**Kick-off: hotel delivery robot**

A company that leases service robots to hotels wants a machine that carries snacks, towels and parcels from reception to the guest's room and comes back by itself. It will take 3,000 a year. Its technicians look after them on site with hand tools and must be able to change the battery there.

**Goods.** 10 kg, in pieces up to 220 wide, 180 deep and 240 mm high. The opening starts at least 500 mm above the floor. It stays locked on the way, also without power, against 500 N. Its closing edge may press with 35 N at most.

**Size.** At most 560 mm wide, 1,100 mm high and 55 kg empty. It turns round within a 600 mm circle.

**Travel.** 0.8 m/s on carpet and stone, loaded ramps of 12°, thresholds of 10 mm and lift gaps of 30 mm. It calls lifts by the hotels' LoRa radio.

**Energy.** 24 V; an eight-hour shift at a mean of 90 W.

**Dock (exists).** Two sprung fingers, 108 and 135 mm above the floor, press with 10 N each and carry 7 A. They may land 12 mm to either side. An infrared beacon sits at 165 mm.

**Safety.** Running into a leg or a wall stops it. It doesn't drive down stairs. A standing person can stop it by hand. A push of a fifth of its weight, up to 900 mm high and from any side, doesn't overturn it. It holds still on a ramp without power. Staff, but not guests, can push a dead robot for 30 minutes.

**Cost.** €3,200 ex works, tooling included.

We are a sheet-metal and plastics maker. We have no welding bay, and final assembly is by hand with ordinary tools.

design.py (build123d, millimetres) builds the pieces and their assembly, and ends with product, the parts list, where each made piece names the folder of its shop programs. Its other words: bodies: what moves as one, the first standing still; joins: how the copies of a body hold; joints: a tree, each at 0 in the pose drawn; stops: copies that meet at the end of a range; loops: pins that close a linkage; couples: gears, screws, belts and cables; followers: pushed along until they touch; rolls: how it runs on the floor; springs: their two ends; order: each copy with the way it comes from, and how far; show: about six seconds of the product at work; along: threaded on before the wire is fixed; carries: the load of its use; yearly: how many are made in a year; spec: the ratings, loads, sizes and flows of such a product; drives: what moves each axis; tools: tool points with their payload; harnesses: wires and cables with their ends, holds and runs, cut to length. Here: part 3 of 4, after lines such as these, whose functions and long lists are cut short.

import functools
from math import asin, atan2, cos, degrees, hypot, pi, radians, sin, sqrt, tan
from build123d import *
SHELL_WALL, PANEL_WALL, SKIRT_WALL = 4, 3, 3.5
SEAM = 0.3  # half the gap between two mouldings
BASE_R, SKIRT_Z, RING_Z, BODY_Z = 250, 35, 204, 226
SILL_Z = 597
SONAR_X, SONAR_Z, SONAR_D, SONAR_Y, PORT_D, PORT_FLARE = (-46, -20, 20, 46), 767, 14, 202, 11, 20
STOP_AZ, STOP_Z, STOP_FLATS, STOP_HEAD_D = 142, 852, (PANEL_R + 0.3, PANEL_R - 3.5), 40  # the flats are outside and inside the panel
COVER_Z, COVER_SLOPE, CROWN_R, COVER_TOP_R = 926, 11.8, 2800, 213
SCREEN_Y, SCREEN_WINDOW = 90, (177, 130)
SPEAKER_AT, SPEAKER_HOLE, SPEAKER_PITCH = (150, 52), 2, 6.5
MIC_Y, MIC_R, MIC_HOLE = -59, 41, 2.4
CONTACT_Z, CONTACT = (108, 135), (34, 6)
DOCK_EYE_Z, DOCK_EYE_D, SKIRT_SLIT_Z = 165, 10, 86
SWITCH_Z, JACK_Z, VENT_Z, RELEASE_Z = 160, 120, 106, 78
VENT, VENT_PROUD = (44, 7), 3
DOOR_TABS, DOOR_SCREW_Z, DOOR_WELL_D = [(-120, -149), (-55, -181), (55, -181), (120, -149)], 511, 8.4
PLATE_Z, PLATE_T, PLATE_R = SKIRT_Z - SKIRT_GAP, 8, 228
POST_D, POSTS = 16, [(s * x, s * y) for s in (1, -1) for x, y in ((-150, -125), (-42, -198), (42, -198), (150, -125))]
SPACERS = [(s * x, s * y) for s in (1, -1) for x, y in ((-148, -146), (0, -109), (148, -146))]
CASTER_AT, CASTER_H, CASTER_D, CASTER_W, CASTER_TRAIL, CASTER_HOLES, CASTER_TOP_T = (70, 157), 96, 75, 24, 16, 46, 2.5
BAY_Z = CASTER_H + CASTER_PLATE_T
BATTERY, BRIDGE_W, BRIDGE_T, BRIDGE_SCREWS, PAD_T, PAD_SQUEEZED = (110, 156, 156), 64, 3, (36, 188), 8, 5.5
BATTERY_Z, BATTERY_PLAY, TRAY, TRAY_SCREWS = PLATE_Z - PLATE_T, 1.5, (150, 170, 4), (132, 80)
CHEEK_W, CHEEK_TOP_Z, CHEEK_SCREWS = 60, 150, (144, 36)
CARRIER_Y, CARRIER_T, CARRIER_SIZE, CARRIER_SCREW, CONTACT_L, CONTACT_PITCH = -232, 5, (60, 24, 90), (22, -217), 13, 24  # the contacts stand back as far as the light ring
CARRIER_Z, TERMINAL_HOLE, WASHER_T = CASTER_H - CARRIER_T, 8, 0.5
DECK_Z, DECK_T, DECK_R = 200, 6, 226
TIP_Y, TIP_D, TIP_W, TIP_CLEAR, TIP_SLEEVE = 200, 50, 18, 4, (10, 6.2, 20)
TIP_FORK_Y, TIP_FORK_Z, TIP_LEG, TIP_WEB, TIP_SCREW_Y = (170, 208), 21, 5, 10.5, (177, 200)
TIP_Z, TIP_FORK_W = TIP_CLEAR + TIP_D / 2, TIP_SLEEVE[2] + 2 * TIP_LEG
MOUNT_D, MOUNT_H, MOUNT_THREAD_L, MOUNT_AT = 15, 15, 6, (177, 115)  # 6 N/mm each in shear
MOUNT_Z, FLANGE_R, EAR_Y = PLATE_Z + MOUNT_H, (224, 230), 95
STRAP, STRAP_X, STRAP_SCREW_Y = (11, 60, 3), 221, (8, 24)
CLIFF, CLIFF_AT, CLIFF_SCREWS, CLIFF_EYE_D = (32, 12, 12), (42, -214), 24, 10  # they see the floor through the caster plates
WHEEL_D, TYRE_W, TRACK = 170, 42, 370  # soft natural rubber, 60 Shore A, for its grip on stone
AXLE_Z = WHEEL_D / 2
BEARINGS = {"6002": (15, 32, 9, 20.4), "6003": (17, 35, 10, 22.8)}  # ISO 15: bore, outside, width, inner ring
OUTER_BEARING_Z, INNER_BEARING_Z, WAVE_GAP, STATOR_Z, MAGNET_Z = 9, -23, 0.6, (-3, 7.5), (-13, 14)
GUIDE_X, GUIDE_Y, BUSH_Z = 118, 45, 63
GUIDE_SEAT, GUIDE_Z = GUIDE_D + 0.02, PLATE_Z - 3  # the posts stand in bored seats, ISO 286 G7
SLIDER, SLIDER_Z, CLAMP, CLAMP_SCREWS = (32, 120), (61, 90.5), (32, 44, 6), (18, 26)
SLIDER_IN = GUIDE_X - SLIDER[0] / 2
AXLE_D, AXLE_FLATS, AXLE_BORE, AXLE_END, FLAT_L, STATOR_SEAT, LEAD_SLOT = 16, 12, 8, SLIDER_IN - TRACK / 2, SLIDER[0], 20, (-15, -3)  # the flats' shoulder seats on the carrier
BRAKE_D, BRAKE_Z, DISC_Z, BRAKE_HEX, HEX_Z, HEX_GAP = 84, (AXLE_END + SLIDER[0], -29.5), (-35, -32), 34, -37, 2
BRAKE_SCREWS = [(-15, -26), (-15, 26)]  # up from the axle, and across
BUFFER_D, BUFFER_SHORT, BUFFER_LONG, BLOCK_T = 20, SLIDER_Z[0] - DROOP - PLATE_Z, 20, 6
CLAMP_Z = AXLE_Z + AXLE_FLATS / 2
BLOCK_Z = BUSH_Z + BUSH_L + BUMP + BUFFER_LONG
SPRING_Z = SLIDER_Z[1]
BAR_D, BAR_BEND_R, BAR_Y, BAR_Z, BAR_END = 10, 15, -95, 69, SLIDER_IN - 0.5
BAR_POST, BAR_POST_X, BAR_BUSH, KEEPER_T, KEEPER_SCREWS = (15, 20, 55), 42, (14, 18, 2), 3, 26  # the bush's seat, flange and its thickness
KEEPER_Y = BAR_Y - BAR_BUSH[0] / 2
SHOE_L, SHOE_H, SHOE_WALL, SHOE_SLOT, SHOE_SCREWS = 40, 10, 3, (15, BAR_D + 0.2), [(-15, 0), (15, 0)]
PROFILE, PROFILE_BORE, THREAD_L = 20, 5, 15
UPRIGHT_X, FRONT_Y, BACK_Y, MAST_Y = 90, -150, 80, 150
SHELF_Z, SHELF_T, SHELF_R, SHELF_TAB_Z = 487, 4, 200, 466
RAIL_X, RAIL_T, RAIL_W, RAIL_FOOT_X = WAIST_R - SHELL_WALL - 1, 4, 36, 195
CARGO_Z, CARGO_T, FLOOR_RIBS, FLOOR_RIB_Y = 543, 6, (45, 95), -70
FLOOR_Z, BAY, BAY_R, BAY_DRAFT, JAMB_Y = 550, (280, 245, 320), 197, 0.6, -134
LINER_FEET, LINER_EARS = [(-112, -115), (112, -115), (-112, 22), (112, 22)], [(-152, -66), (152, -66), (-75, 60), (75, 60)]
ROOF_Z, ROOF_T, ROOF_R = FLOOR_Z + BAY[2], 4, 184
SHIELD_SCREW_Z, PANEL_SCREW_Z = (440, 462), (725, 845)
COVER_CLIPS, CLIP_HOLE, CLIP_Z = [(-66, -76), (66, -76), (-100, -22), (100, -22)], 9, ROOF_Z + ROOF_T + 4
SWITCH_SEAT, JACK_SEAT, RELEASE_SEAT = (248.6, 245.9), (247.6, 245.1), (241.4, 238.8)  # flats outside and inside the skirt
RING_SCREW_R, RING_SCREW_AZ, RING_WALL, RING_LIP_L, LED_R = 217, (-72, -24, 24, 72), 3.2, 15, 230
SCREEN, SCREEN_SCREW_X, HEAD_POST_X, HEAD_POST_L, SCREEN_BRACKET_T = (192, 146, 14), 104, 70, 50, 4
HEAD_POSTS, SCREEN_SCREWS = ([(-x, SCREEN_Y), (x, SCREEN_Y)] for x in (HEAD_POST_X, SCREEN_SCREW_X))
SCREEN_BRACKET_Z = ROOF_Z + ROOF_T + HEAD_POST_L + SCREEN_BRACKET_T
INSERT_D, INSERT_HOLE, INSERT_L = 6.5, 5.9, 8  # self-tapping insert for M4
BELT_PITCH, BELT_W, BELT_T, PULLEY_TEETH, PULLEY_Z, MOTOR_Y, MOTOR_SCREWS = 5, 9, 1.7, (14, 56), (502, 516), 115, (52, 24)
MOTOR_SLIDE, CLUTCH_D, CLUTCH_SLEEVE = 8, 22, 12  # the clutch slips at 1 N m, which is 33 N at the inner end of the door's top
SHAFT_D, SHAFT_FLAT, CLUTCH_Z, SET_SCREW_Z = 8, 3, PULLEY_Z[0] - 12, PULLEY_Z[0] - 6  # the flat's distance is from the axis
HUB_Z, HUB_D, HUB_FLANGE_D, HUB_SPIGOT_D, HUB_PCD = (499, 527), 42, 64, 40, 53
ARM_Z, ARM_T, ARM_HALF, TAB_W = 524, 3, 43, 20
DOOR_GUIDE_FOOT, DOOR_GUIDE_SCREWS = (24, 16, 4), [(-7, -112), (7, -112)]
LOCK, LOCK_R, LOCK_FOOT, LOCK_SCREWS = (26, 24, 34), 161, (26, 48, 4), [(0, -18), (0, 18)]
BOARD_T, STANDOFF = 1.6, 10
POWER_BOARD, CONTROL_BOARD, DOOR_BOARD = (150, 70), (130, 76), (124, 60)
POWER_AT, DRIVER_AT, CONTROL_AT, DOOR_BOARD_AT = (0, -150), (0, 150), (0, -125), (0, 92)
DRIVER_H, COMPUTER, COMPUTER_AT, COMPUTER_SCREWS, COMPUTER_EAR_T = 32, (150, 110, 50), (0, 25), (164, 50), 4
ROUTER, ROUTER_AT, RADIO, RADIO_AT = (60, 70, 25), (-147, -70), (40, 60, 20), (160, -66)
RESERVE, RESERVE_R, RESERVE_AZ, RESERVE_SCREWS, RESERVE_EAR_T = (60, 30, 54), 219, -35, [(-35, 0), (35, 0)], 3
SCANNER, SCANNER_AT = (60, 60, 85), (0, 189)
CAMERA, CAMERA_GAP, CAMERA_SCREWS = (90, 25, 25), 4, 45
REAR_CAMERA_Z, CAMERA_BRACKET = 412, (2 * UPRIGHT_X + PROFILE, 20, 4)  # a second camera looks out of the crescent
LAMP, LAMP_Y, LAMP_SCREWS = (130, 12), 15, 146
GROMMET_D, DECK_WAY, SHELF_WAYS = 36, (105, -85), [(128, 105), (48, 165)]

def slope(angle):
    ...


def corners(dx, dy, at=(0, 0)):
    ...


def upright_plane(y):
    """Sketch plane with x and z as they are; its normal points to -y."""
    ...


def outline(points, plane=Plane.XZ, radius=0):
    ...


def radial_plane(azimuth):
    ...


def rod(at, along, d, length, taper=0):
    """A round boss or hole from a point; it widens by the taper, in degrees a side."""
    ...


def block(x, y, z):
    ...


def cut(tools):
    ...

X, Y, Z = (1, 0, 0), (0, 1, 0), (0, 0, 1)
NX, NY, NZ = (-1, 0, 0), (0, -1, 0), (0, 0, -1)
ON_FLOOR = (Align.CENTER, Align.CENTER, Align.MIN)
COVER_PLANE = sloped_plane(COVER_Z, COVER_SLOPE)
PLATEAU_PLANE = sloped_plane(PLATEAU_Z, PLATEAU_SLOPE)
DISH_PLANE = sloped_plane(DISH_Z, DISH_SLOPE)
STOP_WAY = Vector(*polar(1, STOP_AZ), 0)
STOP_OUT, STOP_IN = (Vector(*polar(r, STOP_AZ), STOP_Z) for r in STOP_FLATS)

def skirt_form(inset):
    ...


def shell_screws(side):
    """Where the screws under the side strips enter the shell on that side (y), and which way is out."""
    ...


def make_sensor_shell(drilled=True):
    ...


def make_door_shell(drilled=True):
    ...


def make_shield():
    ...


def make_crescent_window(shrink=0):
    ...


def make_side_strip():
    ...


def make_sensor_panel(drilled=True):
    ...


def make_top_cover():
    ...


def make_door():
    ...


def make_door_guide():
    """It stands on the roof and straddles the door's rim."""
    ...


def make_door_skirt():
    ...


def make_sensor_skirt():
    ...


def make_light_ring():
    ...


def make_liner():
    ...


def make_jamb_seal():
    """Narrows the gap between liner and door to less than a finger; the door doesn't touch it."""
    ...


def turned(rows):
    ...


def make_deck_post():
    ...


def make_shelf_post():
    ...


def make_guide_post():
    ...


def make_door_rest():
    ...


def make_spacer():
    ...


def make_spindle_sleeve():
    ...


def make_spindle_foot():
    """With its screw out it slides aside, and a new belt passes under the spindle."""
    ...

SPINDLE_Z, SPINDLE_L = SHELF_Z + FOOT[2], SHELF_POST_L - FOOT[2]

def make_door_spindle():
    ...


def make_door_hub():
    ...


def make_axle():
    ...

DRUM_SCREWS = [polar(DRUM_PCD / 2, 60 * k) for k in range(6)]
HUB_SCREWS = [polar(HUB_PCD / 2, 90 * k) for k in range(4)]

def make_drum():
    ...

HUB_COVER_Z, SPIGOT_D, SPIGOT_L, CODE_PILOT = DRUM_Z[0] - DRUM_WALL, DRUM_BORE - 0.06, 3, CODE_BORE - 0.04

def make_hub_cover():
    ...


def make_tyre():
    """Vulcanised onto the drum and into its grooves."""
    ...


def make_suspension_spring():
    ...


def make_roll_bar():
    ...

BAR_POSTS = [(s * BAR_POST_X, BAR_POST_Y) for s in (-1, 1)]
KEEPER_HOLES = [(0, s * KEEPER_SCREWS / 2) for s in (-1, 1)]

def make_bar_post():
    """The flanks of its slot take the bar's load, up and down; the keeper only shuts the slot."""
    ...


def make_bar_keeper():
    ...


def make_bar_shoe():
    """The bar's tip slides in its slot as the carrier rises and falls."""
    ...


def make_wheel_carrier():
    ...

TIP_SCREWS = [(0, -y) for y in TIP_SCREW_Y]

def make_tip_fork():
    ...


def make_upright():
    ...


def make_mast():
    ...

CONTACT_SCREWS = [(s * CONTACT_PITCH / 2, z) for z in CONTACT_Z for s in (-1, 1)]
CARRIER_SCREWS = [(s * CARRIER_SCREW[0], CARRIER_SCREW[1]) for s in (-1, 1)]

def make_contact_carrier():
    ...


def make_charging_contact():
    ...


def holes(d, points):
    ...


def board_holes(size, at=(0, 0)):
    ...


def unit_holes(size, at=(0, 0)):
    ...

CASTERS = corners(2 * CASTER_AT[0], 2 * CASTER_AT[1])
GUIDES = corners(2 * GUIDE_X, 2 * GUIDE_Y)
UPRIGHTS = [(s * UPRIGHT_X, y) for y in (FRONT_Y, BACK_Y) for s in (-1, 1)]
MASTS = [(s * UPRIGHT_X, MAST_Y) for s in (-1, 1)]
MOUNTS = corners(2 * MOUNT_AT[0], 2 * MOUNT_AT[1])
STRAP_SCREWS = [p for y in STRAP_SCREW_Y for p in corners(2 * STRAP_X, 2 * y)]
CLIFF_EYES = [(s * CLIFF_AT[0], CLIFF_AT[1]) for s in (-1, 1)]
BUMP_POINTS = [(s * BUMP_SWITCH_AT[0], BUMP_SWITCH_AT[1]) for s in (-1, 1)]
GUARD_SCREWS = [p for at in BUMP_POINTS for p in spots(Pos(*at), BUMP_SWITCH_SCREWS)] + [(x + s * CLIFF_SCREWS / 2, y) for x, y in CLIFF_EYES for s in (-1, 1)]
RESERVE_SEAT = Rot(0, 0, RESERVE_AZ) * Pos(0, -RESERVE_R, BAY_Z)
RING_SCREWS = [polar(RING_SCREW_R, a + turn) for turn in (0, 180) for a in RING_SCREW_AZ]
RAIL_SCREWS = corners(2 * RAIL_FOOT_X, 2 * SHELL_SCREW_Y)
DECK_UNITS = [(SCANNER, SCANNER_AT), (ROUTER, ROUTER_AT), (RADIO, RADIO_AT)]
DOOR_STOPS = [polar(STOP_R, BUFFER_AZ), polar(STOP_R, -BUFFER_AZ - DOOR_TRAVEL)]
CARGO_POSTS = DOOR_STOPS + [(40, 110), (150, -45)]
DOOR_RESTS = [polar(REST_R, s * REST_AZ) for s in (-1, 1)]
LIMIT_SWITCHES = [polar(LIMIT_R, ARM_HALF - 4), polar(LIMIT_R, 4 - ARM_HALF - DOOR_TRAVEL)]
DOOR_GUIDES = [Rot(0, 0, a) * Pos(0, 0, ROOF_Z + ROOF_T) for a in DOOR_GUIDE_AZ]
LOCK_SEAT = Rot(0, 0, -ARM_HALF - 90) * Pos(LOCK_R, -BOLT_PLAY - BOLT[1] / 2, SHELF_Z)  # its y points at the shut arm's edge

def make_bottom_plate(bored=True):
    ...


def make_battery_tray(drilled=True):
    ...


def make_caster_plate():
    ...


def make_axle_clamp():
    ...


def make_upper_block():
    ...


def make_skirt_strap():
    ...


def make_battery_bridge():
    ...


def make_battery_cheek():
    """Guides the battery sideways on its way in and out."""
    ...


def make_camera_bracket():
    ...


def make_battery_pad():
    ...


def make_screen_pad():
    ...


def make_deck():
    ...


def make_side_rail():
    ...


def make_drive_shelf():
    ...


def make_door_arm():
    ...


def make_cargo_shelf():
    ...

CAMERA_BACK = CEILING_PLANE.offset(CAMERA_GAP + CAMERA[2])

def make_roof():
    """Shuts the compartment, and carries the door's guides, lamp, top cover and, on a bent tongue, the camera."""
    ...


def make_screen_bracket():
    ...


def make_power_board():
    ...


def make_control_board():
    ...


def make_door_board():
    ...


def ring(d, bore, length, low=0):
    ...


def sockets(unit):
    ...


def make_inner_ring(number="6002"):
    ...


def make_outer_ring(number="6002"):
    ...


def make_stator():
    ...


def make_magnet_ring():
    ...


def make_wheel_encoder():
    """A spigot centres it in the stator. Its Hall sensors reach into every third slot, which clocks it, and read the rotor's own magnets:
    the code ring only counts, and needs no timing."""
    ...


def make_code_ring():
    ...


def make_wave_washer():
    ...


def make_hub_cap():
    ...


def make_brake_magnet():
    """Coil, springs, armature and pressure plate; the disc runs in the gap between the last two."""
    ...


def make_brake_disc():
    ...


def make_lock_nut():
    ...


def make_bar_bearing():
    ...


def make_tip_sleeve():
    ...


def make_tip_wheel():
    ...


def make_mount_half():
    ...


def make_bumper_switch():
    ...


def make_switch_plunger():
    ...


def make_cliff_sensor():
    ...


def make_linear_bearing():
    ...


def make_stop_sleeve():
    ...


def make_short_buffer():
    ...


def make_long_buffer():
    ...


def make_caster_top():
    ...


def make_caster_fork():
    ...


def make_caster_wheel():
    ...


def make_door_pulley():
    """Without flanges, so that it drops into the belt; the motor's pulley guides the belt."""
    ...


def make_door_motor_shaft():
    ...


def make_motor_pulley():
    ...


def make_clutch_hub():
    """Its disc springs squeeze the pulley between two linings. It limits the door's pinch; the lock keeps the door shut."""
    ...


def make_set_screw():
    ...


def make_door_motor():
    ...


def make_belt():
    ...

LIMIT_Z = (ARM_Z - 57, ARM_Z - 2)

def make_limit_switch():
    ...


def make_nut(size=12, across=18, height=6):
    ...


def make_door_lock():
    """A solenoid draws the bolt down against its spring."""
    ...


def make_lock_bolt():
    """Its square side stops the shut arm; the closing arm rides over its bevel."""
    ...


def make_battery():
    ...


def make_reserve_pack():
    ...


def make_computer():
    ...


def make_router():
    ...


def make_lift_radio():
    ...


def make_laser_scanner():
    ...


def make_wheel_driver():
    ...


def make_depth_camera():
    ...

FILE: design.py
def make_sonar():
    return turned([(0, -18), (SONAR_D + 0.4, -18, 1), (SONAR_D + 0.4, 0, 0.5), (PORT_D - 1, 0), (PORT_D - 1, 3, 0.5), (0, 3)])


def make_touchscreen():
    with BuildPart() as screen:
        with BuildSketch():
            RectangleRounded(*SCREEN[:2], 6)
        extrude(amount=-SCREEN[2])
        with BuildSketch():
            RectangleRounded(SCREEN_WINDOW[0] - 1, SCREEN_WINDOW[1] - 1.4, 2)
        extrude(amount=1)
        cut(sockets("Touchscreen"))
    return screen.part


def make_speaker():
    with BuildPart() as speaker:
        with BuildSketch():
            SlotOverall(70, 34, rotation=90)
        extrude(amount=-6)
        add(rod((0, 0, 0), NZ, 26, 15))
        with BuildSketch():
            SlotOverall(62, 26, rotation=90)
        extrude(amount=-2, mode=Mode.SUBTRACT)
    return speaker.part


def make_microphone_array():
    return turned([(0, -5), (40, -5), (40, -1.6), (2 * MIC_R + 14, -1.6), (2 * MIC_R + 14, 0), (0, 0)])


def make_compartment_lamp():
    with BuildPart() as lamp:
        with BuildSketch():
            RectangleRounded(LAMP_SCREWS + 10, LAMP[1] + 8, 3)
            holes(3.4, [(-LAMP_SCREWS / 2, 0), (LAMP_SCREWS / 2, 0)])
        extrude(amount=6)
        with BuildSketch():
            SlotOverall(*LAMP)
        extrude(amount=-ROOF_T)
    return lamp.part


LED_Z, LED_HALF = (208, 218), 84


def make_led_strip():
    wall = lambda z: LED_R + 0.4 * (z - DECK_Z) / (BODY_Z - SEAM - RING_WALL - DECK_Z)
    with BuildPart() as strip:
        revolve(outline([(wall(z), z) for z in LED_Z] + [(wall(z) + 2.5, z) for z in LED_Z[::-1]], radial_plane(-LED_HALF)), Axis.Z, 2 * LED_HALF)
    return strip.part


def make_stop_button():
    with BuildPart() as button:
        add(turned([(0, -30), (15, -30), (15, -12), (16, -12), (16, 0), (22, 0), (22, 8, 1), (14, 8), (14, 13), (STOP_HEAD_D, 15), (STOP_HEAD_D, 24), (0, 24)]))
        fillet(button.edges().sort_by(Axis.Z)[-1], 6)
    return button.part


def make_release_switch():
    """It turns only with the staff's key, which can't be drawn while the brakes are lifted."""
    with BuildPart() as switch:
        add(turned([(0, -18), (10.5, -18), (10.5, -8), (12, -8), (12, 0), (15, 0), (15, 2.4, 0.8), (10, 2.4), (10, 2), (0, 2)]))
        cut(block((-3, 3), (-0.7, 0.7), (-8, 2)))
    return switch.part


def make_main_switch():
    return turned([(0, -24), (14, -24), (14, -12), (16, -12), (16, 0), (19, 0), (19, 3.4, 0.8), (13, 3.4), (13, 2.8), (0, 2.8)])


def make_charging_socket():
    return turned([(0, -13), (6.5, -13), (6.5, -8), (8, -8), (8, 0), (10, 0), (10, 2), (5.6, 2), (5.6, -7), (2.1, -7), (2.1, 0), (0, 0)])


def make_vent_grille():
    with BuildPart() as grille:
        for more, outside, inside in ((3, -VENT_PROUD, 0), (0.4, -1, SKIRT_WALL)):
            with BuildSketch(upright_plane(-230)) as section:
                with Locations((0, VENT_Z)):
                    SlotOverall(VENT[0] + more, VENT[1] + more)
            add((extrude(section.sketch, amount=30, mode=Mode.PRIVATE) & skirt_form(outside)) - skirt_form(inside))
        with Locations((0, -BASE_R, VENT_Z)), GridLocations(5, 0, 8, 1):
            Box(3.5, 30, VENT[1] - 3, mode=Mode.SUBTRACT)
    return grille.part


def make_docking_sensor():
    return turned([(0, -8), (15, -8), (15, 0), (DOCK_EYE_D, 0), (DOCK_EYE_D, CARRIER_T + CONTACT_L, 0.5), (0, CARRIER_T + CONTACT_L)])


def make_grommet(t=SHELF_T):
    d = GROMMET_D
    return turned([(d - 5, 2), (d + 6, 2, 1), (d + 6, 0), (d, 0), (d, -t), (d + 3, -t), (d + 3, -t - 2, 1), (d - 5, -t - 2)])


def make_cable_bush():
    return turned([(5.4, AXLE_END - 2), (11, AXLE_END - 2, 0.5), (11, AXLE_END), (AXLE_BORE + 0.2, AXLE_END), (AXLE_BORE + 0.2, AXLE_END + 8, 0.5), (5.4, AXLE_END + 8)])


def make_standoff(size=3, across=5.5, length=STANDOFF, stud=4):
    with BuildPart() as standoff:
        with BuildSketch():
            RegularPolygon(across / 2, 6, major_radius=False)
        extrude(amount=length)
        add(rod((0, 0, 0), NZ, size, stud))
        cut(rod((0, 0, length), NZ, size, 2.5 * size))
    return standoff.part


def make_head_post():
    return make_standoff(4, 7, HEAD_POST_L, 6)


def make_ball_stud():
    neck = ROOF_Z - 2 - CLIP_Z
    return turned([(0, 7), (4, 7, 0.4), (4, 0), (8, 0), (8, -2), (5, -2), (5, neck), (6.6, neck - 1), (6.6, neck - 2.5), (3.5, neck - 5), (0, neck - 5)])


def make_clip_socket():
    return turned([(5, 2), (13, 2, 0.5), (13, 0), (CLIP_HOLE, 0), (CLIP_HOLE, -ROOF_T), (11, -ROOF_T), (11, -ROOF_T - 2, 1), (5, -ROOF_T - 2)])


def make_tie_mount():
    with BuildPart() as mount:
        Box(19, 19, 1.5, align=ON_FLOOR)
        Box(8, 8, 5, align=ON_FLOOR)
        cut(block((-2.5, 2.5), (-5, 5), (1.5, 3.5)))
    return mount.part


def make_spring_washer():
    return ring(7, 3.2, WASHER_T)


def make_insert():
    return ring(INSERT_D, 4, INSERT_L, -INSERT_L)


HEADS = {"ISO4762": {3: (5.5, 3, 2.5), 4: (7, 4, 3), 5: (8.5, 5, 4), 6: (10, 6, 5)}, "ISO7380": {4: (7.6, 2.2, 2.5), 5: (9.5, 2.75, 3), 6: (10.5, 3.3, 4)},
         "ISO10642": {4: (8.96, 2.48, 2.5), 5: (11.2, 3.1, 3)}, "TAPPING": {4.2: (8, 3.4, 2.5)}}  # across, high, key


@functools.cache
def make_screw(name="ISO4762 M6x16"):
    standard, size = name.split()
    d, length = map(float, size.lstrip("M").split("x"))
    across, high, key = HEADS[standard][d]
    head = {"ISO4762": [(d, 0), (across, 0), (across, high, 0.3)], "ISO10642": [(d, -high), (across, 0)]}.get(
        standard, [(d, 0), (across, 0), (across, 0.2 * high), (0.8 * across, 0.7 * high), (0.5 * across, high)])
    with BuildPart() as screw:
        add(turned([(0, -length), (d, -length, 0.12 * d), *head, (0, head[-1][1])]))
        with BuildSketch(Plane.XY.offset(head[-1][1])):
            RegularPolygon(key / 2, 6, major_radius=False)
        extrude(amount=-0.55 * high, mode=Mode.SUBTRACT)
    return screw.part


# ================================================================ Where the copies stand
def facing(at, out):
    return Plane(at, z_dir=out).location


def level(points, z, out=Z):
    return [facing((x, y, z), out) for x, y in points]


def on(plane, x=0, y=0, z=0):
    return plane.location * Pos(x, y, z)


SIDES = [Rot(0, 0, 0), Rot(0, 0, 180)]  # right and left, or door side and sensor side
HUBS = [side * Plane((TRACK / 2, 0, AXLE_Z), x_dir=Z, z_dir=X).location for side in SIDES]
SLIDERS = [side * Pos(GUIDE_X, 0, 0) for side in SIDES]
SPEAKER_SEATS = [on(DISH_PLANE, s * SPEAKER_AT[0], SPEAKER_AT[1], -PANEL_WALL) for s in (-1, 1)]
MIC_SEAT = on(COVER_PLANE, 0, MIC_Y / cos(radians(COVER_SLOPE)) - 1, -PANEL_WALL - 1.5)
STOP_SEAT = facing(STOP_OUT, STOP_WAY)
SHOES = [side * Plane((SLIDER_IN, 0, BAR_Z), x_dir=Y, z_dir=NX).location for side in SIDES]
BAR_BUSHES = [Plane((x, BAR_Y, BAR_Z), x_dir=X, z_dir=way).location for way in (Z, NZ) for x, _ in BAR_POSTS]
KEEPERS = [Plane((x, KEEPER_Y, BAR_Z), x_dir=X, z_dir=NY).location for x, _ in BAR_POSTS]

TIP_AXLES = [side * facing((0, -TIP_Y, TIP_Z), X) for side in SIDES]
BUMP_SWITCHES = [side * Pos(x, y, BAY_Z) for side in SIDES for x, y in BUMP_POINTS]
CLIFF_SEATS = [side * Pos(x, y, BAY_Z) for side in SIDES for x, y in CLIFF_EYES]
TERMINALS = [facing((0, CARRIER_Y, z), Y) for z in CONTACT_Z]
REAR_CAMERA_BACK = Plane((0, FRONT_Y - PROFILE / 2 - CAMERA_BRACKET[2], REAR_CAMERA_Z), x_dir=NX, z_dir=Y)
JAMB_Z = (SILL_Z + ROOF_Z - 22) / 2
JAMB_X = BAY[0] / 2 + PANEL_WALL + (JAMB_Z - FLOOR_Z - BAY[2] / 2) * slope(BAY_DRAFT)
BOARDS = [(POWER_BOARD, POWER_AT, BAY_Z), (CONTROL_BOARD, CONTROL_AT, DECK_Z), (DOOR_BOARD, DOOR_BOARD_AT, CARGO_Z)]
BEARING_6002 = [hub * Pos(0, 0, OUTER_BEARING_Z) for hub in HUBS] + [Pos(0, 0, HUB_Z[0]), Pos(0, 0, HUB_Z[1] - BEARINGS["6002"][2])]
TIE_FACES = {  # plate, face, and x, y and heading of each mount
    "power bay": ("Caster plate-1", BAY_Z, Z, [(118, -124, Y), (-118, -124, Y)]),
    "driver bay": ("Caster plate-2", BAY_Z, Z, [(92, 120, Y), (-92, 120, Y)]),
    "under deck": ("Deck-1", DECK_Z - DECK_T, NZ, [(-95, -95, Y), (-95, 20, Y), (-75, 135, Y), (-108, 112, Y), (112, -150, Y), (20, 130, Y), (70, 20, Y), (106, -46, Y)]),
    "deck": ("Deck-1", DECK_Z, Z, [(-104, -10, Y), (-108, 110, Y), (135, 110, Y)]),
    "under shelf": ("Drive shelf-1", SHELF_Z - SHELF_T, NZ, [(127, -40, Y), (131, 45, Y), (102, -45, Y), (108, 45, Y), (-30, 160, X)]),
    "shelf": ("Drive shelf-1", SHELF_Z, Z, [(-56, -58, Y), (-58, 45, Y), (-48, 122, Y)]),
    "roof": ("Roof-1", ROOF_Z + ROOF_T, Z, [(-48, 85, Y)]),
}
TIE_MOUNTS = {(face, k): Plane((x, y, z), x_dir=heading, z_dir=out) for face, (_, z, out, places) in TIE_FACES.items() for k, (x, y, heading) in enumerate(places, 1)}
UNITS = {"Battery": Pos(0, 0, BATTERY_Z), "Wheel driver": Pos(*DRIVER_AT, BAY_Z), "Computer": Pos(*COMPUTER_AT, DECK_Z), "Router": Pos(*ROUTER_AT, DECK_Z), "Lift radio": Pos(*RADIO_AT, DECK_Z),
         "Laser scanner": Pos(*SCANNER_AT, DECK_Z), "Depth camera": on(CAMERA_BACK), "Touchscreen": on(PLATEAU_PLANE, 0, SCREEN_Y, -PANEL_WALL)}

SCREWS = {  # job: standard, and the seat of each head; machine screws come with a locking patch (DIN 267-28), but those of the terminals are bare
    "casters": ("ISO7380 M5x8", level([p for at in CASTERS for p in corners(CASTER_HOLES, CASTER_HOLES, at)], CASTER_H - CASTER_TOP_T, NZ)),
    "deck posts": ("ISO7380 M6x16", level(POSTS, CASTER_H, NZ)),
    "spacers": ("ISO7380 M6x20", level(SPACERS, PLATE_Z - PLATE_T, NZ)),
    "caster plates": ("ISO7380 M6x16", level(SPACERS, BAY_Z)),
    "guides": ("ISO7380 M6x16", level(GUIDES, PLATE_Z - PLATE_T, NZ)),
    "hub covers": ("ISO4762 M3x10", [hub * p for hub in HUBS for p in level(DRUM_SCREWS, HUB_COVER_Z, NZ)]),
    "axle clamps": ("ISO4762 M5x16", [slider * p for slider in SLIDERS for p in level(corners(*CLAMP_SCREWS), CLAMP_Z + CLAMP[2])]),
    "brakes": ("ISO10642 M5x40", [hub * p for hub in HUBS for p in level(BRAKE_SCREWS, AXLE_END, NZ)]),
    "shoes": ("ISO7380 M4x10", [shoe * p for shoe in SHOES for p in level(SHOE_SCREWS, SHOE_WALL)]),
    "bar keepers": ("ISO7380 M4x10", [keeper * p for keeper in KEEPERS for p in level(KEEPER_HOLES, KEEPER_T)]),
    "bar posts": ("ISO7380 M6x20", level(BAR_POSTS, PLATE_Z - PLATE_T, NZ)),
    "tip forks": ("ISO7380 M6x16", [side * p for side in SIDES for p in level(TIP_SCREWS, CASTER_H - TIP_WEB, NZ)]),
    "tip axles": ("ISO7380 M6x40", [axle * facing((0, 0, -TIP_FORK_W / 2), NZ) for axle in TIP_AXLES]),
    "guards": ("ISO4762 M3x16", [side * p for side in SIDES for p in level(GUARD_SCREWS, BAY_Z + CLIFF[2])]),
    "reserve pack": ("ISO4762 M3x8", [RESERVE_SEAT * p for p in level(RESERVE_SCREWS, RESERVE_EAR_T)]),
    "upper blocks": ("ISO7380 M6x16", level(GUIDES, BLOCK_Z + BLOCK_T)),
    "bridge": ("ISO7380 M5x8", level(corners(*BRIDGE_SCREWS), PLATE_Z + BRIDGE_T)),
    "cheeks": ("ISO7380 M5x8", level(corners(*CHEEK_SCREWS), PLATE_Z + BRIDGE_T)),
    "battery tray": ("ISO10642 M4x10", level(corners(*TRAY_SCREWS), BATTERY_Z - TRAY[2], NZ)),
    "driver": ("ISO4762 M3x8", level(board_holes(POWER_BOARD, DRIVER_AT), BAY_Z + 4)),
    "boards": ("ISO4762 M3x6", [p for size, at, z in BOARDS for p in level(board_holes(size, at), z + STANDOFF + BOARD_T)]),
    "contacts": ("ISO4762 M3x10", [facing((x, CARRIER_Y + CARRIER_T, z), Y) for x, z in CONTACT_SCREWS]),
    "terminals": ("ISO4762 M3x6", [terminal * Pos(0, 0, STANDOFF + WASHER_T) for terminal in TERMINALS]),
    "contact carrier": ("ISO7380 M4x10", level(CARRIER_SCREWS, CARRIER_Z, NZ)),
    "uprights": ("ISO7380 M6x16", level(UPRIGHTS, DECK_Z - DECK_T, NZ)),
    "deck units": ("ISO4762 M3x10", level([p for size, at in DECK_UNITS for p in unit_holes(size, at)], DECK_Z - DECK_T, NZ)),
    "computer": ("ISO7380 M4x10", level(corners(*COMPUTER_SCREWS, COMPUTER_AT), DECK_Z + COMPUTER_EAR_T)),
    "deck": ("ISO7380 M6x16", level(POSTS, DECK_Z)),
    "light ring": ("ISO7380 M4x10", level(RING_SCREWS, DECK_Z + RING_WALL)),
    "mount heads": ("ISO7380 M4x8", level(MOUNTS, MOUNT_Z + SKIRT_WALL)),
    "mount feet": ("ISO7380 M4x12", level(MOUNTS, PLATE_Z - PLATE_T, NZ)),
    "straps": ("TAPPING 4.2x13", level(STRAP_SCREWS, SKIRT_Z - STRAP[2], NZ)),
    "rails": ("ISO7380 M4x10", level(RAIL_SCREWS, DECK_Z + RAIL_T)),
    "shelf posts": ("ISO7380 M6x16", level(MASTS + CARGO_POSTS + DOOR_RESTS, SHELF_Z - SHELF_T, NZ)),
    "spindle": ("ISO7380 M6x20", level([(0, 0)], SHELF_Z - SHELF_T, NZ)),
    "door motor": ("ISO7380 M4x10", level(corners(*MOTOR_SCREWS, (0, MOTOR_Y)), SHELF_Z)),
    "door lock": ("ISO7380 M4x10", [LOCK_SEAT * p for p in level(LOCK_SCREWS, LOCK_FOOT[2])]),
    "drive shelf": ("ISO7380 M6x16", level(UPRIGHTS, SHELF_Z)),
    "shelf tabs": ("ISO7380 M4x8", [side * facing((RAIL_X - RAIL_T - SHELF_T, 0, SHELF_TAB_Z), NX) for side in SIDES]),
    "door arm": ("ISO4762 M4x20", level(HUB_SCREWS, ARM_Z + ARM_T)),
    "cargo shelf": ("ISO7380 M6x16", level(CARGO_POSTS + [(0, 0)], CARGO_Z)),
    "sensor panel": ("TAPPING 4.2x32", [facing((x, y - PROFILE / 2, z), NY) for x, y in MASTS for z in PANEL_SCREW_Z]),
    "liner": ("ISO7380 M4x8", level(LINER_FEET, CARGO_Z + PANEL_WALL)),
    "camera": ("ISO4762 M3x8", [on(CAMERA_BACK, s * CAMERA_SCREWS / 2, 0, ROOF_T) for s in (-1, 1)]),
    "rear camera": ("ISO4762 M3x8", [on(REAR_CAMERA_BACK, s * CAMERA_SCREWS / 2, 0, CAMERA_BRACKET[2]) for s in (-1, 1)]),
    "camera bracket": ("ISO7380 M4x10", [facing(REAR_CAMERA_BACK.from_local_coords((s * UPRIGHT_X, 0)), NY) for s in (-1, 1)]),
    "lamp": ("ISO4762 M3x10", level([(-LAMP_SCREWS / 2, LAMP_Y), (LAMP_SCREWS / 2, LAMP_Y)], ROOF_Z + ROOF_T + 6)),
    "roof": ("ISO7380 M6x16", level(MASTS, ROOF_Z + ROOF_T)),
    "liner ears": ("TAPPING 4.2x13", level(LINER_EARS, ROOF_Z + ROOF_T)),
    "door": ("ISO7380 M4x8", [facing((x, y - PANEL_WALL, DOOR_SCREW_Z), NY) for x, y in DOOR_TABS]),
    "door guides": ("ISO4762 M3x8", [seat * p for seat in DOOR_GUIDES for p in level(DOOR_GUIDE_SCREWS, DOOR_GUIDE_FOOT[2])]),
    "shield": ("TAPPING 4.2x32", [facing((x, y + PROFILE / 2, z), Y) for x, y in UPRIGHTS[:2] for z in SHIELD_SCREW_Z]),
    "shells": ("ISO10642 M4x10", [facing(*seat) for side in (-1, 1) for seat in shell_screws(side)]),
    "screen bracket": ("ISO7380 M4x10", level(SCREEN_SCREWS, SCREEN_BRACKET_Z - SCREEN_BRACKET_T, NZ)),
    "top cover": ("ISO7380 M4x10", level(HEAD_POSTS, ROOF_Z, NZ)),
}


def screws_of(standard):
    return [seat * make_screw(standard) for name, seats in SCREWS.values() if name == standard for seat in seats]


def copies(part, places):
    return [place * part for place in places]


if __name__ == "__main__":
    assembly = Compound(children=[
        Location() * make_bottom_plate(),  # Bottom plate-1
        *copies(make_spacer(), level(SPACERS, PLATE_Z)),  # Spacer
        *copies(make_caster_plate(), SIDES),  # Caster plate
        *copies(make_deck_post(), level(POSTS, BAY_Z)),  # Deck post
        *copies(make_caster_top(), [Pos(x, y, 0) for x, y in CASTERS]),  # Caster top
        *copies(make_caster_fork(), [Pos(x, y, 0) for x, y in CASTERS]),  # Caster fork
        *copies(make_caster_wheel(), [facing((x, y - CASTER_TRAIL, CASTER_D / 2), X) for x, y in CASTERS]),  # Caster wheel
        *copies(make_tip_fork(), SIDES),  # Tip fork
        *copies(make_tip_wheel(), TIP_AXLES),  # Tip wheel
        *copies(make_tip_sleeve(), TIP_AXLES),  # Tip sleeve
        *copies(make_lock_nut(), [axle * Pos(0, 0, TIP_FORK_W / 2) for axle in TIP_AXLES]),  # Lock nut M6
        *copies(make_bumper_switch(), BUMP_SWITCHES),  # Bumper switch
        *copies(make_switch_plunger(), BUMP_SWITCHES),  # Switch plunger
        *copies(make_cliff_sensor(), CLIFF_SEATS),  # Cliff sensor
        *copies(make_guide_post(), level(GUIDES, GUIDE_Z)),  # Guide post
        *copies(make_wheel_carrier(), SLIDERS),  # Wheel carrier
        *copies(make_linear_bearing(), level(GUIDES, BUSH_Z)),  # Linear bearing
        *copies(make_suspension_spring(), level(GUIDES, SPRING_Z)),  # Suspension spring
        *copies(make_axle_clamp(), [slider * Pos(0, 0, CLAMP_Z) for slider in SLIDERS]),  # Axle clamp
        *copies(make_upper_block(), [slider * Pos(0, 0, BLOCK_Z) for slider in SLIDERS]),  # Upper block
        *copies(make_short_buffer(), [slider * Pos(0, 0, PLATE_Z) for slider in SLIDERS]),  # Short buffer
        *copies(make_long_buffer(), level(GUIDES, BLOCK_Z, NZ)),  # Long buffer
        Pos(0, BAR_Y, BAR_Z) * make_roll_bar(),  # Roll bar-1
        *copies(make_bar_bearing(), BAR_BUSHES),  # Bar bearing
        *copies(make_bar_post(), [Pos(x, y, PLATE_Z) for x, y in BAR_POSTS]),  # Bar post
        *copies(make_bar_keeper(), KEEPERS),  # Bar keeper
        *copies(make_bar_shoe(), SHOES),  # Bar shoe
        *copies(make_brake_magnet(), HUBS),  # Brake magnet
        *copies(make_brake_disc(), HUBS),  # Brake disc
        *copies(make_axle(), HUBS),  # Axle
        *copies(make_cable_bush(), HUBS),  # Cable bush
        *copies(make_stator(), HUBS),  # Stator
        *copies(make_wheel_encoder(), HUBS),  # Wheel encoder
        *copies(make_code_ring(), HUBS),  # Code ring
        *copies(make_magnet_ring(), HUBS),  # Magnet ring
        *copies(make_drum(), HUBS),  # Drum
        *copies(make_hub_cover(), HUBS),  # Hub cover
        *copies(make_hub_cap(), HUBS),  # Hub cap
        *copies(make_wave_washer(), HUBS),  # Wave washer
        *copies(make_tyre(), HUBS),  # Tyre
        *copies(make_inner_ring("6002"), BEARING_6002),  # Inner ring 6002
        *copies(make_outer_ring("6002"), BEARING_6002),  # Outer ring 6002
        *copies(make_inner_ring("6003"), [hub * Pos(0, 0, INNER_BEARING_Z) for hub in HUBS]),  # Inner ring 6003
        *copies(make_outer_ring("6003"), [hub * Pos(0, 0, INNER_BEARING_Z) for hub in HUBS]),  # Outer ring 6003
        UNITS["Battery"] * make_battery(),  # Battery-1
        Pos(0, 0, BATTERY_Z - TRAY[2]) * make_battery_tray(),  # Battery tray-1
        Pos(0, 0, BATTERY_Z + BATTERY[2] + PAD_SQUEEZED - PAD_T) * make_battery_pad(),  # Battery pad-1
        Location() * make_battery_bridge(),  # Battery bridge-1
        *copies(make_battery_cheek(), SIDES),  # Battery cheek
        RESERVE_SEAT * make_reserve_pack(),  # Reserve pack-1
        UNITS["Wheel driver"] * make_wheel_driver(),  # Wheel driver-1
        Pos(*POWER_AT, BAY_Z + STANDOFF) * make_power_board(),  # Power board-1
        Location() * make_contact_carrier(),  # Contact carrier-1
        *copies(make_charging_contact(), [Pos(0, CARRIER_Y, z) for z in CONTACT_Z]),  # Charging contact
        facing((0, CARRIER_Y + CARRIER_T, DOCK_EYE_Z), NY) * make_docking_sensor(),  # Docking sensor-1
        Location() * make_deck(),  # Deck-1
        UNITS["Laser scanner"] * make_laser_scanner(),  # Laser scanner-1
        UNITS["Computer"] * make_computer(),  # Computer-1
        UNITS["Router"] * make_router(),  # Router-1
        UNITS["Lift radio"] * make_lift_radio(),  # Lift radio-1
        Pos(*CONTROL_AT, DECK_Z + STANDOFF) * make_control_board(),  # Control board-1
        *copies(make_upright(), [Pos(x, y, 0) for x, y in UPRIGHTS]),  # Upright
        *copies(make_mast(), [Pos(x, y, 0) for x, y in MASTS]),  # Mast
        *copies(make_side_rail(), SIDES),  # Side rail
        Location() * make_drive_shelf(),  # Drive shelf-1
        *copies(make_shelf_post(), level(CARGO_POSTS, SHELF_Z)),  # Shelf post
        *copies(make_stop_sleeve(), level(DOOR_STOPS, SHELF_Z)),  # Stop sleeve
        *copies(make_door_rest(), level(DOOR_RESTS, SHELF_Z)),  # Door rest
        Pos(0, 0, SHELF_Z) * make_spindle_foot(),  # Spindle foot-1
        Pos(0, 0, SPINDLE_Z) * make_door_spindle(),  # Door spindle-1
        *copies(make_spindle_sleeve(), [Pos(0, 0, HUB_Z[0] + BEARINGS["6002"][2]), Pos(0, 0, HUB_Z[1])]),  # Spindle sleeve
        Location() * make_door_hub(),  # Door hub-1
        Location() * make_door_pulley(),  # Door pulley-1
        Location() * make_door_arm(),  # Door arm-1
        Location() * make_belt(),  # Belt-1
        Pos(0, MOTOR_Y, 0) * make_door_motor(),  # Door motor-1
        Pos(0, MOTOR_Y, 0) * make_door_motor_shaft(),  # Door motor shaft-1
        Pos(0, MOTOR_Y, 0) * make_motor_pulley(),  # Motor pulley-1
        Pos(0, MOTOR_Y, 0) * make_clutch_hub(),  # Clutch hub-1
        facing((0, MOTOR_Y + CLUTCH_D / 2, SET_SCREW_Z), Y) * make_set_screw(),  # Set screw-1
        *copies(make_limit_switch(), level(LIMIT_SWITCHES, 0)),  # Door sensor
        *copies(make_nut(12, 18, 6), level(LIMIT_SWITCHES, SHELF_Z - SHELF_T, NZ) + level(LIMIT_SWITCHES, SHELF_Z)),  # Thin nut M12
        LOCK_SEAT * make_door_lock(),  # Door lock-1
        LOCK_SEAT * make_lock_bolt(),  # Lock bolt-1
        Location() * make_cargo_shelf(),  # Cargo shelf-1
        Pos(*DOOR_BOARD_AT, CARGO_Z + STANDOFF) * make_door_board(),  # Door board-1
        Location() * make_liner(),  # Liner-1
        *copies(make_jamb_seal(), [Pos(s * JAMB_X, JAMB_Y + 3, JAMB_Z) * Rot(0, s * BAY_DRAFT + 90 - 90 * s, 0) for s in (1, -1)]),  # Jamb seal
        Location() * make_roof(),  # Roof-1
        *copies(make_door_guide(), DOOR_GUIDES),  # Door guide
        Pos(0, LAMP_Y, ROOF_Z + ROOF_T) * make_compartment_lamp(),  # Compartment lamp-1
        *copies(make_depth_camera(), [UNITS["Depth camera"], on(REAR_CAMERA_BACK)]),  # Depth camera
        on(REAR_CAMERA_BACK) * make_camera_bracket(),  # Camera bracket-1
        Location() * make_sensor_panel(),  # Sensor panel-1
        *copies(make_sonar(), [facing((x, SONAR_Y, SONAR_Z), Y) for x in SONAR_X]),  # Sonar
        STOP_SEAT * make_stop_button(),  # Stop button-1
        facing((0, SWITCH_SEAT[0], SWITCH_Z), Y) * make_main_switch(),  # Main switch-1
        *copies(make_nut(16, 18, 3), [facing(STOP_IN, -STOP_WAY), facing((0, SWITCH_SEAT[1], SWITCH_Z), NY)]),  # Panel nut
        facing((0, JACK_SEAT[0], JACK_Z), Y) * make_charging_socket(),  # Charging socket-1
        facing((0, JACK_SEAT[1], JACK_Z), NY) * make_nut(8, 13, 4),  # Thin nut M8-1
        facing((0, RELEASE_SEAT[0], RELEASE_Z), Y) * make_release_switch(),  # Release switch-1
        facing((0, RELEASE_SEAT[1], RELEASE_Z), NY) * make_nut(12, 14, 2),  # Panel nut M12-1
        Location() * make_door(),  # Door-1
        Location() * make_shield(),  # Shield-1
        Location() * make_crescent_window(),  # Crescent window-1
        SIDES[0] * make_door_skirt(),  # Door skirt-1
        SIDES[1] * make_sensor_skirt(),  # Sensor skirt-1
        SIDES[1] * make_vent_grille(),  # Vent grille-1
        *copies(make_skirt_strap(), [side * Pos(STRAP_X, 0, SKIRT_Z - STRAP[2]) for side in SIDES]),  # Skirt strap
        *copies(make_mount_half(), level(MOUNTS, PLATE_Z)),  # Mount foot
        *copies(make_mount_half(), level(MOUNTS, MOUNT_Z, NZ)),  # Mount head
        *copies(make_light_ring(), SIDES),  # Light ring
        *copies(make_led_strip(), SIDES),  # LED strip
        Location() * make_door_shell(),  # Door shell-1
        Location() * make_sensor_shell(),  # Sensor shell-1
        *copies(make_side_strip(), SIDES),  # Side strip
        Location() * make_top_cover(),  # Top cover-1
        UNITS["Touchscreen"] * make_touchscreen(),  # Touchscreen-1
        Pos(0, SCREEN_Y, SCREEN_BRACKET_Z - SCREEN_BRACKET_T) * make_screen_bracket(),  # Screen bracket-1
        Pos(0, SCREEN_Y, SCREEN_BRACKET_Z) * make_screen_pad(),  # Screen pad-1
        *copies(make_speaker(), SPEAKER_SEATS),  # Speaker
        MIC_SEAT * make_microphone_array(),  # Microphone array-1
        *copies(make_insert(), level(COVER_CLIPS, CLIP_Z, NZ) + level(SCREEN_SCREWS, SCREEN_BRACKET_Z, NZ)),  # Insert
        *copies(make_head_post(), level(HEAD_POSTS, SCREEN_BRACKET_Z - SCREEN_BRACKET_T, NZ)),  # Head post
        *copies(make_ball_stud(), level(COVER_CLIPS, CLIP_Z)),  # Ball stud
        *copies(make_clip_socket(), level(COVER_CLIPS, ROOF_Z + ROOF_T)),  # Clip socket
        *copies(make_standoff(), [p for size, at, z in BOARDS for p in level(board_holes(size, at), z)] + TERMINALS),  # Standoff
        *copies(make_spring_washer(), [terminal * Pos(0, 0, STANDOFF) for terminal in TERMINALS]),  # Spring washer
        *copies(make_grommet(SHELF_T), level(SHELF_WAYS, SHELF_Z)),  # Grommet
        Pos(*DECK_WAY, DECK_Z) * make_grommet(DECK_T),  # Deck grommet-1
        *copies(make_tie_mount(), [seat.location for seat in TIE_MOUNTS.values()]),  # Tie mount
        *screws_of("ISO4762 M3x6"),  # Cap screw M3x6
        *screws_of("ISO4762 M3x8"),  # Cap screw M3x8
        *screws_of("ISO4762 M3x10"),  # Cap screw M3x10
        *screws_of("ISO4762 M3x16"),  # Cap screw M3x16
        *screws_of("ISO4762 M4x20"),  # Cap screw M4x20
        *screws_of("ISO4762 M5x16"),  # Cap screw M5x16
        *screws_of("ISO7380 M4x8"),  # Button screw M4x8
        *screws_of("ISO7380 M4x10"),  # Button screw M4x10
        *screws_of("ISO7380 M4x12"),  # Button screw M4x12
        *screws_of("ISO7380 M5x8"),  # Button screw M5x8
        *screws_of("ISO7380 M6x16"),  # Button screw M6x16
        *screws_of("ISO7380 M6x20"),  # Button screw M6x20
        *screws_of("ISO7380 M6x40"),  # Button screw M6x40
        *screws_of("ISO10642 M4x10"),  # Countersunk screw M4x10
        *screws_of("ISO10642 M5x40"),  # Countersunk screw M5x40
        *screws_of("TAPPING 4.2x13"),  # Tapping screw 4.2x13
        *screws_of("TAPPING 4.2x32"),  # Tapping screw 4.2x32
    ])


# ================================================================ Pieces
WHITE, DARK, ZINC, ALU, STEEL, SHEET = "#f4f3ef plastic", "#0b0e16 plastic", "zinc steel", "aluminium 6061-T6", "mild steel S235", "steel DC01"
ALU_SHEET, STRONG_STEEL = "aluminium 5052-H32", "structural steel S355"
MADE = [
    ("ABS", WHITE, "Top cover, Door shell, Sensor shell, Shield, Sensor panel, Door skirt, Sensor skirt, Liner"),
    ("PC", DARK, "Door, Crescent window, Side strip, Contact carrier"),
    ("PC", "#d8d8ff plastic", "Light ring"),
    (STEEL, "black paint", "Bottom plate, Battery tray, Skirt strap"),
    (STEEL, ZINC, "Caster plate, Upper block, Bar keeper, Side rail, Screen bracket, Camera bracket"),
    (STRONG_STEEL, ZINC, "Axle clamp, Roll bar"),
    (SHEET, ZINC, "Battery bridge, Battery cheek, Door arm"),
    (ALU_SHEET, "aluminium", "Deck, Drive shelf, Cargo shelf"),
    (ALU_SHEET, "white paint", "Roof"),
    (ALU, "aluminium", "Spacer, Deck post, Shelf post, Door rest, Wheel carrier, Bar post, Door hub, Spindle sleeve, Spindle foot"),
    ("aluminium 6063-T6", "aluminium", "Upright, Mast, Tip fork"),
    ("aluminium A380", "aluminium", "Drum, Hub cover"),
    ("steel C45", "steel", "Axle, Door spindle"),
    ("hardened shaft steel", "steel", "Guide post"),
    ("spring steel", "steel", "Suspension spring"),
    ("acetal (POM)", "black plastic", "Bar shoe, Door guide"),
    ("brass C360", "nickel", "Charging contact"),
    ("rubber NR", "black rubber", "Tyre"),
    ("foam", "black foam", "Battery pad, Screen pad, Jamb seal"),
    ("FR4", "green", "Power board, Control board, Door board"),
]


def thread(d, pitch, start, end, at=(0, 0), male=False):
    return {"male": male, "d": d, "pitch": pitch, "from": [*at, start], "to": [*at, end]}


def bought(name, grams, finish, material, *threads):
    return {"bought": name, "grams": grams, "finish": finish, "material": material, **({"threads": list(threads)} if threads else {})}


def case_threads(size):
    return [thread(3, 0.5, 0, 7, at) for at in unit_holes(size)]


def screw_name(standard):
    kind, size = standard.split()
    return {"ISO4762": "Cap", "ISO7380": "Button", "ISO10642": "Countersunk", "TAPPING": "Tapping"}[kind] + " screw " + size


CASTOR = "swivel castor, 75 mm polyurethane wheel, 600 N"
WHEEL_MOTOR = "frameless outer-rotor brushless motor 24 V 150 W, 27 slots, 30 poles, 6 N m"
BRAKE = "spring-applied holding brake 24 V 11 W, 8 N m, 84 x 22, for a 34 mm hexagon"
ENCODER = "incremental magnetic ring encoder 5 V, 4096 counts, with three Hall sensors"
GEARMOTOR = "DC worm gear motor 24 V 12 W, 50:1, 1.1 N m, with a two-channel Hall encoder"
CLUTCH = "HTD 5M pulley, 14 teeth, on a friction slip hub set to 1 N m, 8 mm D bore"
TIP_WHEEL = "polyurethane wheel 50 x 18 with its axle sleeve, 600 N"
MOUNT = "rubber bobbin mount 15 x 15, 45 Shore A, M4 female both ends"
BUMPER_SWITCH = "plunger limit switch, one NC contact 24 V 1 A, 3 N, 5 mm stroke"
DOOR_LOCK = "solenoid latch 12 V 3 W, sprung bevelled bolt, 9 mm stroke, locked without power, holds 1000 N"
PIECES = {
    **{name: {"folder": name.lower().replace(" ", "_"), "material": material, "finish": finish} for material, finish, names in MADE for name in names.split(", ")},
    **{screw_name(standard): {"bought": standard} for standard, _ in SCREWS.values()},
    **{f"{which} ring {number}": {"bought": f"BEARING {number}"} for which in ("Inner", "Outer") for number in BEARINGS},
    "Caster top": bought(CASTOR, 150, ZINC, "steel"),
    "Caster fork": bought(CASTOR, 130, ZINC, "steel"),
    "Caster wheel": bought(CASTOR, 130, "dark grey plastic", "PA6"),
    "Stator": bought(WHEEL_MOTOR, 1150, "copper", "steel"),
    "Magnet ring": bought(WHEEL_MOTOR, 400, "steel", "steel"),
    "Wheel encoder": bought(ENCODER, 8, "green plastic", "FR4"),
    "Code ring": bought(ENCODER, 25, "blackened steel", "steel"),
    "Brake magnet": bought(BRAKE, 630, ZINC, "steel", *[thread(5, 0.8, BRAKE_Z[0], BRAKE_Z[0] + 10, at) for at in BRAKE_SCREWS]),
    "Brake disc": bought(BRAKE, 45, "blackened steel", "steel"),
    "Wave washer": {**bought("wave spring washer 15.4 x 20.4 x 0.25, 1.5 free, 60 N", 0.3, "steel", "spring steel"), "flexible": True},
    "Hub cap": bought("rubber blanking plug for a 16 mm hole", 1, "black rubber", "rubber"),
    "Vent grille": bought("push-in rubber vent grille for a 44 x 7 slot", 2, "black rubber", "rubber"),
    "Bar bearing": bought("half of a split polymer bush 10 x 14 x 15 with two flanges", 1, "black plastic", "PA6"),
    "Tip wheel": bought(TIP_WHEEL, 32, "dark grey plastic", "PA6"),
    "Tip sleeve": bought(TIP_WHEEL, 8, ZINC, "steel"),
    "Lock nut M6": {"bought": "ISO7040 M6"},

    **{f"Mount {end}": bought(MOUNT, 4, "black rubber", "rubber", thread(4, 0.7, 0, MOUNT_THREAD_L)) for end in ("foot", "head")},
    "Bumper switch": bought(BUMPER_SWITCH, 10, "black plastic", "PA6"),
    "Switch plunger": bought(BUMPER_SWITCH, 1, "white plastic", "acetal (POM)"),
    "Cliff sensor": bought("optical floor sensor with background suppression at 140 mm, 5 V 0.1 W, NPN", 6, "black plastic", "ABS"),
    "Spring washer": {"bought": "DIN137 M3"},
    "Linear bearing": bought("linear ball bearing LM12LUU, 12 x 21 x 57", 80, "steel", "steel"),
    "Stop sleeve": bought("rubber sleeve 20 x 45 for a 16 mm post", 6, "black rubber", "rubber"),
    "Short buffer": bought("rubber buffer 20 x 8, M6 stud", 8, "black rubber", "rubber", thread(6, 1, 0, -6, male=True)),
    "Long buffer": bought("rubber buffer sleeve 20 x 20 for a 12 mm shaft", 5, "black rubber", "rubber"),
    "Battery": bought("lithium-ion battery pack 24 V 30 Ah with BMS protection, thermistor, charge switch, CAN port, 30 A fuse and pull strap", 5400, "#1f62b8 plastic", "ABS"),
    "Reserve pack": bought("lithium-ion battery pack 24 V 0.8 Ah in an ABS case, with BMS protection, thermistor and lead", 150, "#1f62b8 plastic", "ABS"),
    "Wheel driver": bought("dual brushless servo driver 24 V, 2 x 15 A, CANopen, with a 24 V quick-stop input", 420, "black paint", "aluminium"),
    "Docking sensor": bought("infrared docking receiver 5 V, M10 x 1", 8, "black plastic", "ABS", thread(10, 1, 0, CARRIER_T + CONTACT_L, male=True)),
    "Laser scanner": bought("2D laser scanner 270 deg 25 m, 12 V 4 W, Ethernet", 250, "#101c2c plastic", "aluminium", *case_threads(SCANNER)),
    "Computer": bought("fanless navigation computer 12 V 15 W with inertial sensor", 1100, "dark grey paint", "aluminium"),
    "Router": bought("4G and Wi-Fi router 12 V 3 W with two antennas", 190, "black paint", "steel", *case_threads(ROUTER)),
    "Lift radio": bought("LoRa radio modem 5 V 0.5 W with antenna", 90, "black paint", "aluminium", *case_threads(RADIO)),
    "Door motor": bought(GEARMOTOR, 330, "steel", "zinc", *[thread(4, 0.7, SHELF_Z - SHELF_T, SHELF_Z - SHELF_T - 8, at) for at in corners(*MOTOR_SCREWS)]),
    "Door motor shaft": bought(GEARMOTOR, 30, "steel", "steel"),
    "Motor pulley": bought(CLUTCH, 9, "aluminium", "aluminium"),
    "Clutch hub": bought(CLUTCH, 42, "steel", "steel", {"male": False, "d": 4, "pitch": 0.7, "from": [0, CLUTCH_D / 2, SET_SCREW_Z], "to": [0, SHAFT_FLAT, SET_SCREW_Z]}),
    "Set screw": {"bought": "ISO4026 M4x8"},
    "Door pulley": bought("HTD 5M pulley, 56 teeth, bore 42", 175, "aluminium", "aluminium", *[thread(4, 0.7, *PULLEY_Z[::-1], at) for at in HUB_SCREWS]),
    "Belt": bought("toothed belt HTD 415-5M-9", 14, "black rubber", "rubber"),
    "Door sensor": bought("inductive proximity sensor M12 x 1, 12 V, NPN, 4 mm", 25, "nickel", "brass", thread(12, 1, *LIMIT_Z, male=True)),
    "Door lock": bought(DOOR_LOCK, 120, ZINC, "steel"),
    "Lock bolt": bought(DOOR_LOCK, 25, "steel", "steel"),
    "Compartment lamp": bought("LED lamp bar 12 V 2 W", 30, "white plastic", "PC"),
    "Depth camera": bought("stereo depth camera, USB 5 V 2 W", 72, "black paint", "aluminium", *[thread(3, 0.5, 0, -7, (s * CAMERA_SCREWS / 2, 0)) for s in (-1, 1)]),
    "Sonar": bought("ultrasonic range sensor 40 kHz 5 V in a rubber sleeve", 6, "black rubber", "rubber"),
    "Stop button": bought("emergency stop button with a 40 mm mushroom head, twist to release, 16 mm hole, three NC contacts 24 V 3 A", 28, "#c0281e plastic", "PA6", thread(16, 1, 0, -12, male=True)),
    "Main switch": bought("two-pole latching push switch 16 mm, 24 V 3 A", 16, "chrome", "stainless steel", thread(16, 1, 0, -12, male=True)),
    "Panel nut": bought("panel nut M16 x 1", 2, "nickel", "brass", thread(16, 1, 0, 3)),
    "Release switch": bought("key switch 12 mm, 24 V 2 A, key trapped when on", 10, "chrome", "stainless steel", thread(12, 0.75, 0, -8, male=True)),
    "Panel nut M12": bought("panel nut M12 x 0.75", 1, "nickel", "brass", thread(12, 0.75, 0, 2)),
    "Charging socket": {"bought": "JACK 5.5x2.1"},
    "Thin nut M8": {"bought": "ISO4035 M8x1"},
    "Thin nut M12": {"bought": "ISO4035 M12x1"},
    "Insert": bought("self-tapping brass insert for M4, 6.5 x 8", 1.3, "brass", "brass", thread(INSERT_D, -0.75, 0, -INSERT_L, male=True), thread(4, 0.7, 0, -INSERT_L)),
    "LED strip": bought("self-adhesive LED strip 24 V 3 W, 680 long", 14, "white plastic", "PC"),
    "Touchscreen": bought("touchscreen computer module 12 V 8 W with audio amplifier", 480, "#1850c8 plastic", "ABS"),
    "Speaker": bought("oval loudspeaker 70 x 34, 4 ohm 3 W", 45, "black plastic", "ABS"),
    "Microphone array": bought("round array of seven microphones 5 V", 25, "black plastic", "FR4"),
    "Standoff": bought("hexagon spacer M3 x 10, male and female", 2, "brass", "brass", thread(3, 0.5, 0, -4, male=True), thread(3, 0.5, STANDOFF, 2.5)),
    "Head post": bought("hexagon spacer M4 x 50, male and female", 16, ZINC, "steel", thread(4, 0.7, 0, -6, male=True), thread(4, 0.7, HEAD_POST_L, HEAD_POST_L - 10)),
    "Ball stud": bought("ball stud M4 for a push-on panel", 3, ZINC, "steel", thread(4, 0.7, 0, 7, male=True)),
    "Clip socket": bought("rubber socket for a ball stud, 9 mm hole", 1, "black rubber", "rubber"),
    "Grommet": bought("open rubber grommet for a 36 mm hole in 4 mm plate", 3, "black rubber", "rubber"),
    "Deck grommet": bought("open rubber grommet for a 36 mm hole in 6 mm plate", 4, "black rubber", "rubber"),
    "Cable bush": bought("rubber strain-relief bush for an 8 mm bore", 1, "black rubber", "rubber"),
    "Tie mount": bought("self-adhesive cable tie mount 19 x 19", 1, "white plastic", "PA6"),
}


# ================================================================ Bodies, joins and joints
def named(piece, *numbers):
    return [f"{piece}-{n}" for n in numbers]


def each(piece, count):
    return named(piece, *range(1, count + 1))


def numbered(pieces, n=1):
    return [f"{piece}-{n}" for piece in pieces.split(", ")]


def screws(job, part=1, parts=1):
    """Name and seat of a job's screws, or of one of its equal parts."""
    standard, seats = SCREWS[job]
    before = sum(len(SCREWS[other][1]) for other in list(SCREWS)[:list(SCREWS).index(job)] if SCREWS[other][0] == standard)
    count = len(seats) // parts
    return {f"{screw_name(standard)}-{before + k + 1}": seats[k] for k in range((part - 1) * count, part * count)}


WHEELS = [(1, "right", 1, (2, 4)), (2, "left", -1, (1, 3))]  # number, name, side in x, its guides
BODIES = {"frame": ["Bottom plate-1"]}
JOINTS, STOPS, SPRINGS, LOOPS, FOLLOWERS = [], [], [], [], []
JOINS = [  # glue: adhesive tape on pads, strips, mounts, window, screen, speakers and microphones; retaining compound or epoxy in the wheel units
    *[[copy, "Door hub-1", "press"] for copy in named("Outer ring 6002", 3, 4)],
    *[[*numbered("Long buffer, Guide post", n), "press"] for n in range(1, 5)],
    ["Battery pad-1", "Battery bridge-1", "glue"],
    ["Screen pad-1", "Screen bracket-1", "glue"],
    ["Crescent window-1", "Shield-1", "glue"],
    ["Vent grille-1", "Sensor skirt-1", "press"],
    *[[f"LED strip-{n}", f"Light ring-{n}", "glue"] for n in (1, 2)],
    *[[copy, "Sensor shell-1", "glue"] for copy in each("Side strip", 2)],  # taped across the seam, to the door shell too
    *[[copy, "Liner-1", "glue"] for copy in each("Jamb seal", 2)],
    *[[f"Tie mount-{n}", TIE_FACES[face][0], "glue"] for n, (face, _) in enumerate(TIE_MOUNTS, 1)],
    *[[copy, "Sensor panel-1", "press"] for copy in each("Sonar", 4)],
    *[[*numbered("Stop sleeve, Shelf post", n), "press"] for n in (1, 2)],
    *[[*numbered("Ball stud, Clip socket", n), "snap"] for n in range(1, 5)],
    *[[copy, "Top cover-1", "glue"] for copy in each("Speaker", 2) + numbered("Touchscreen, Microphone array")],
]
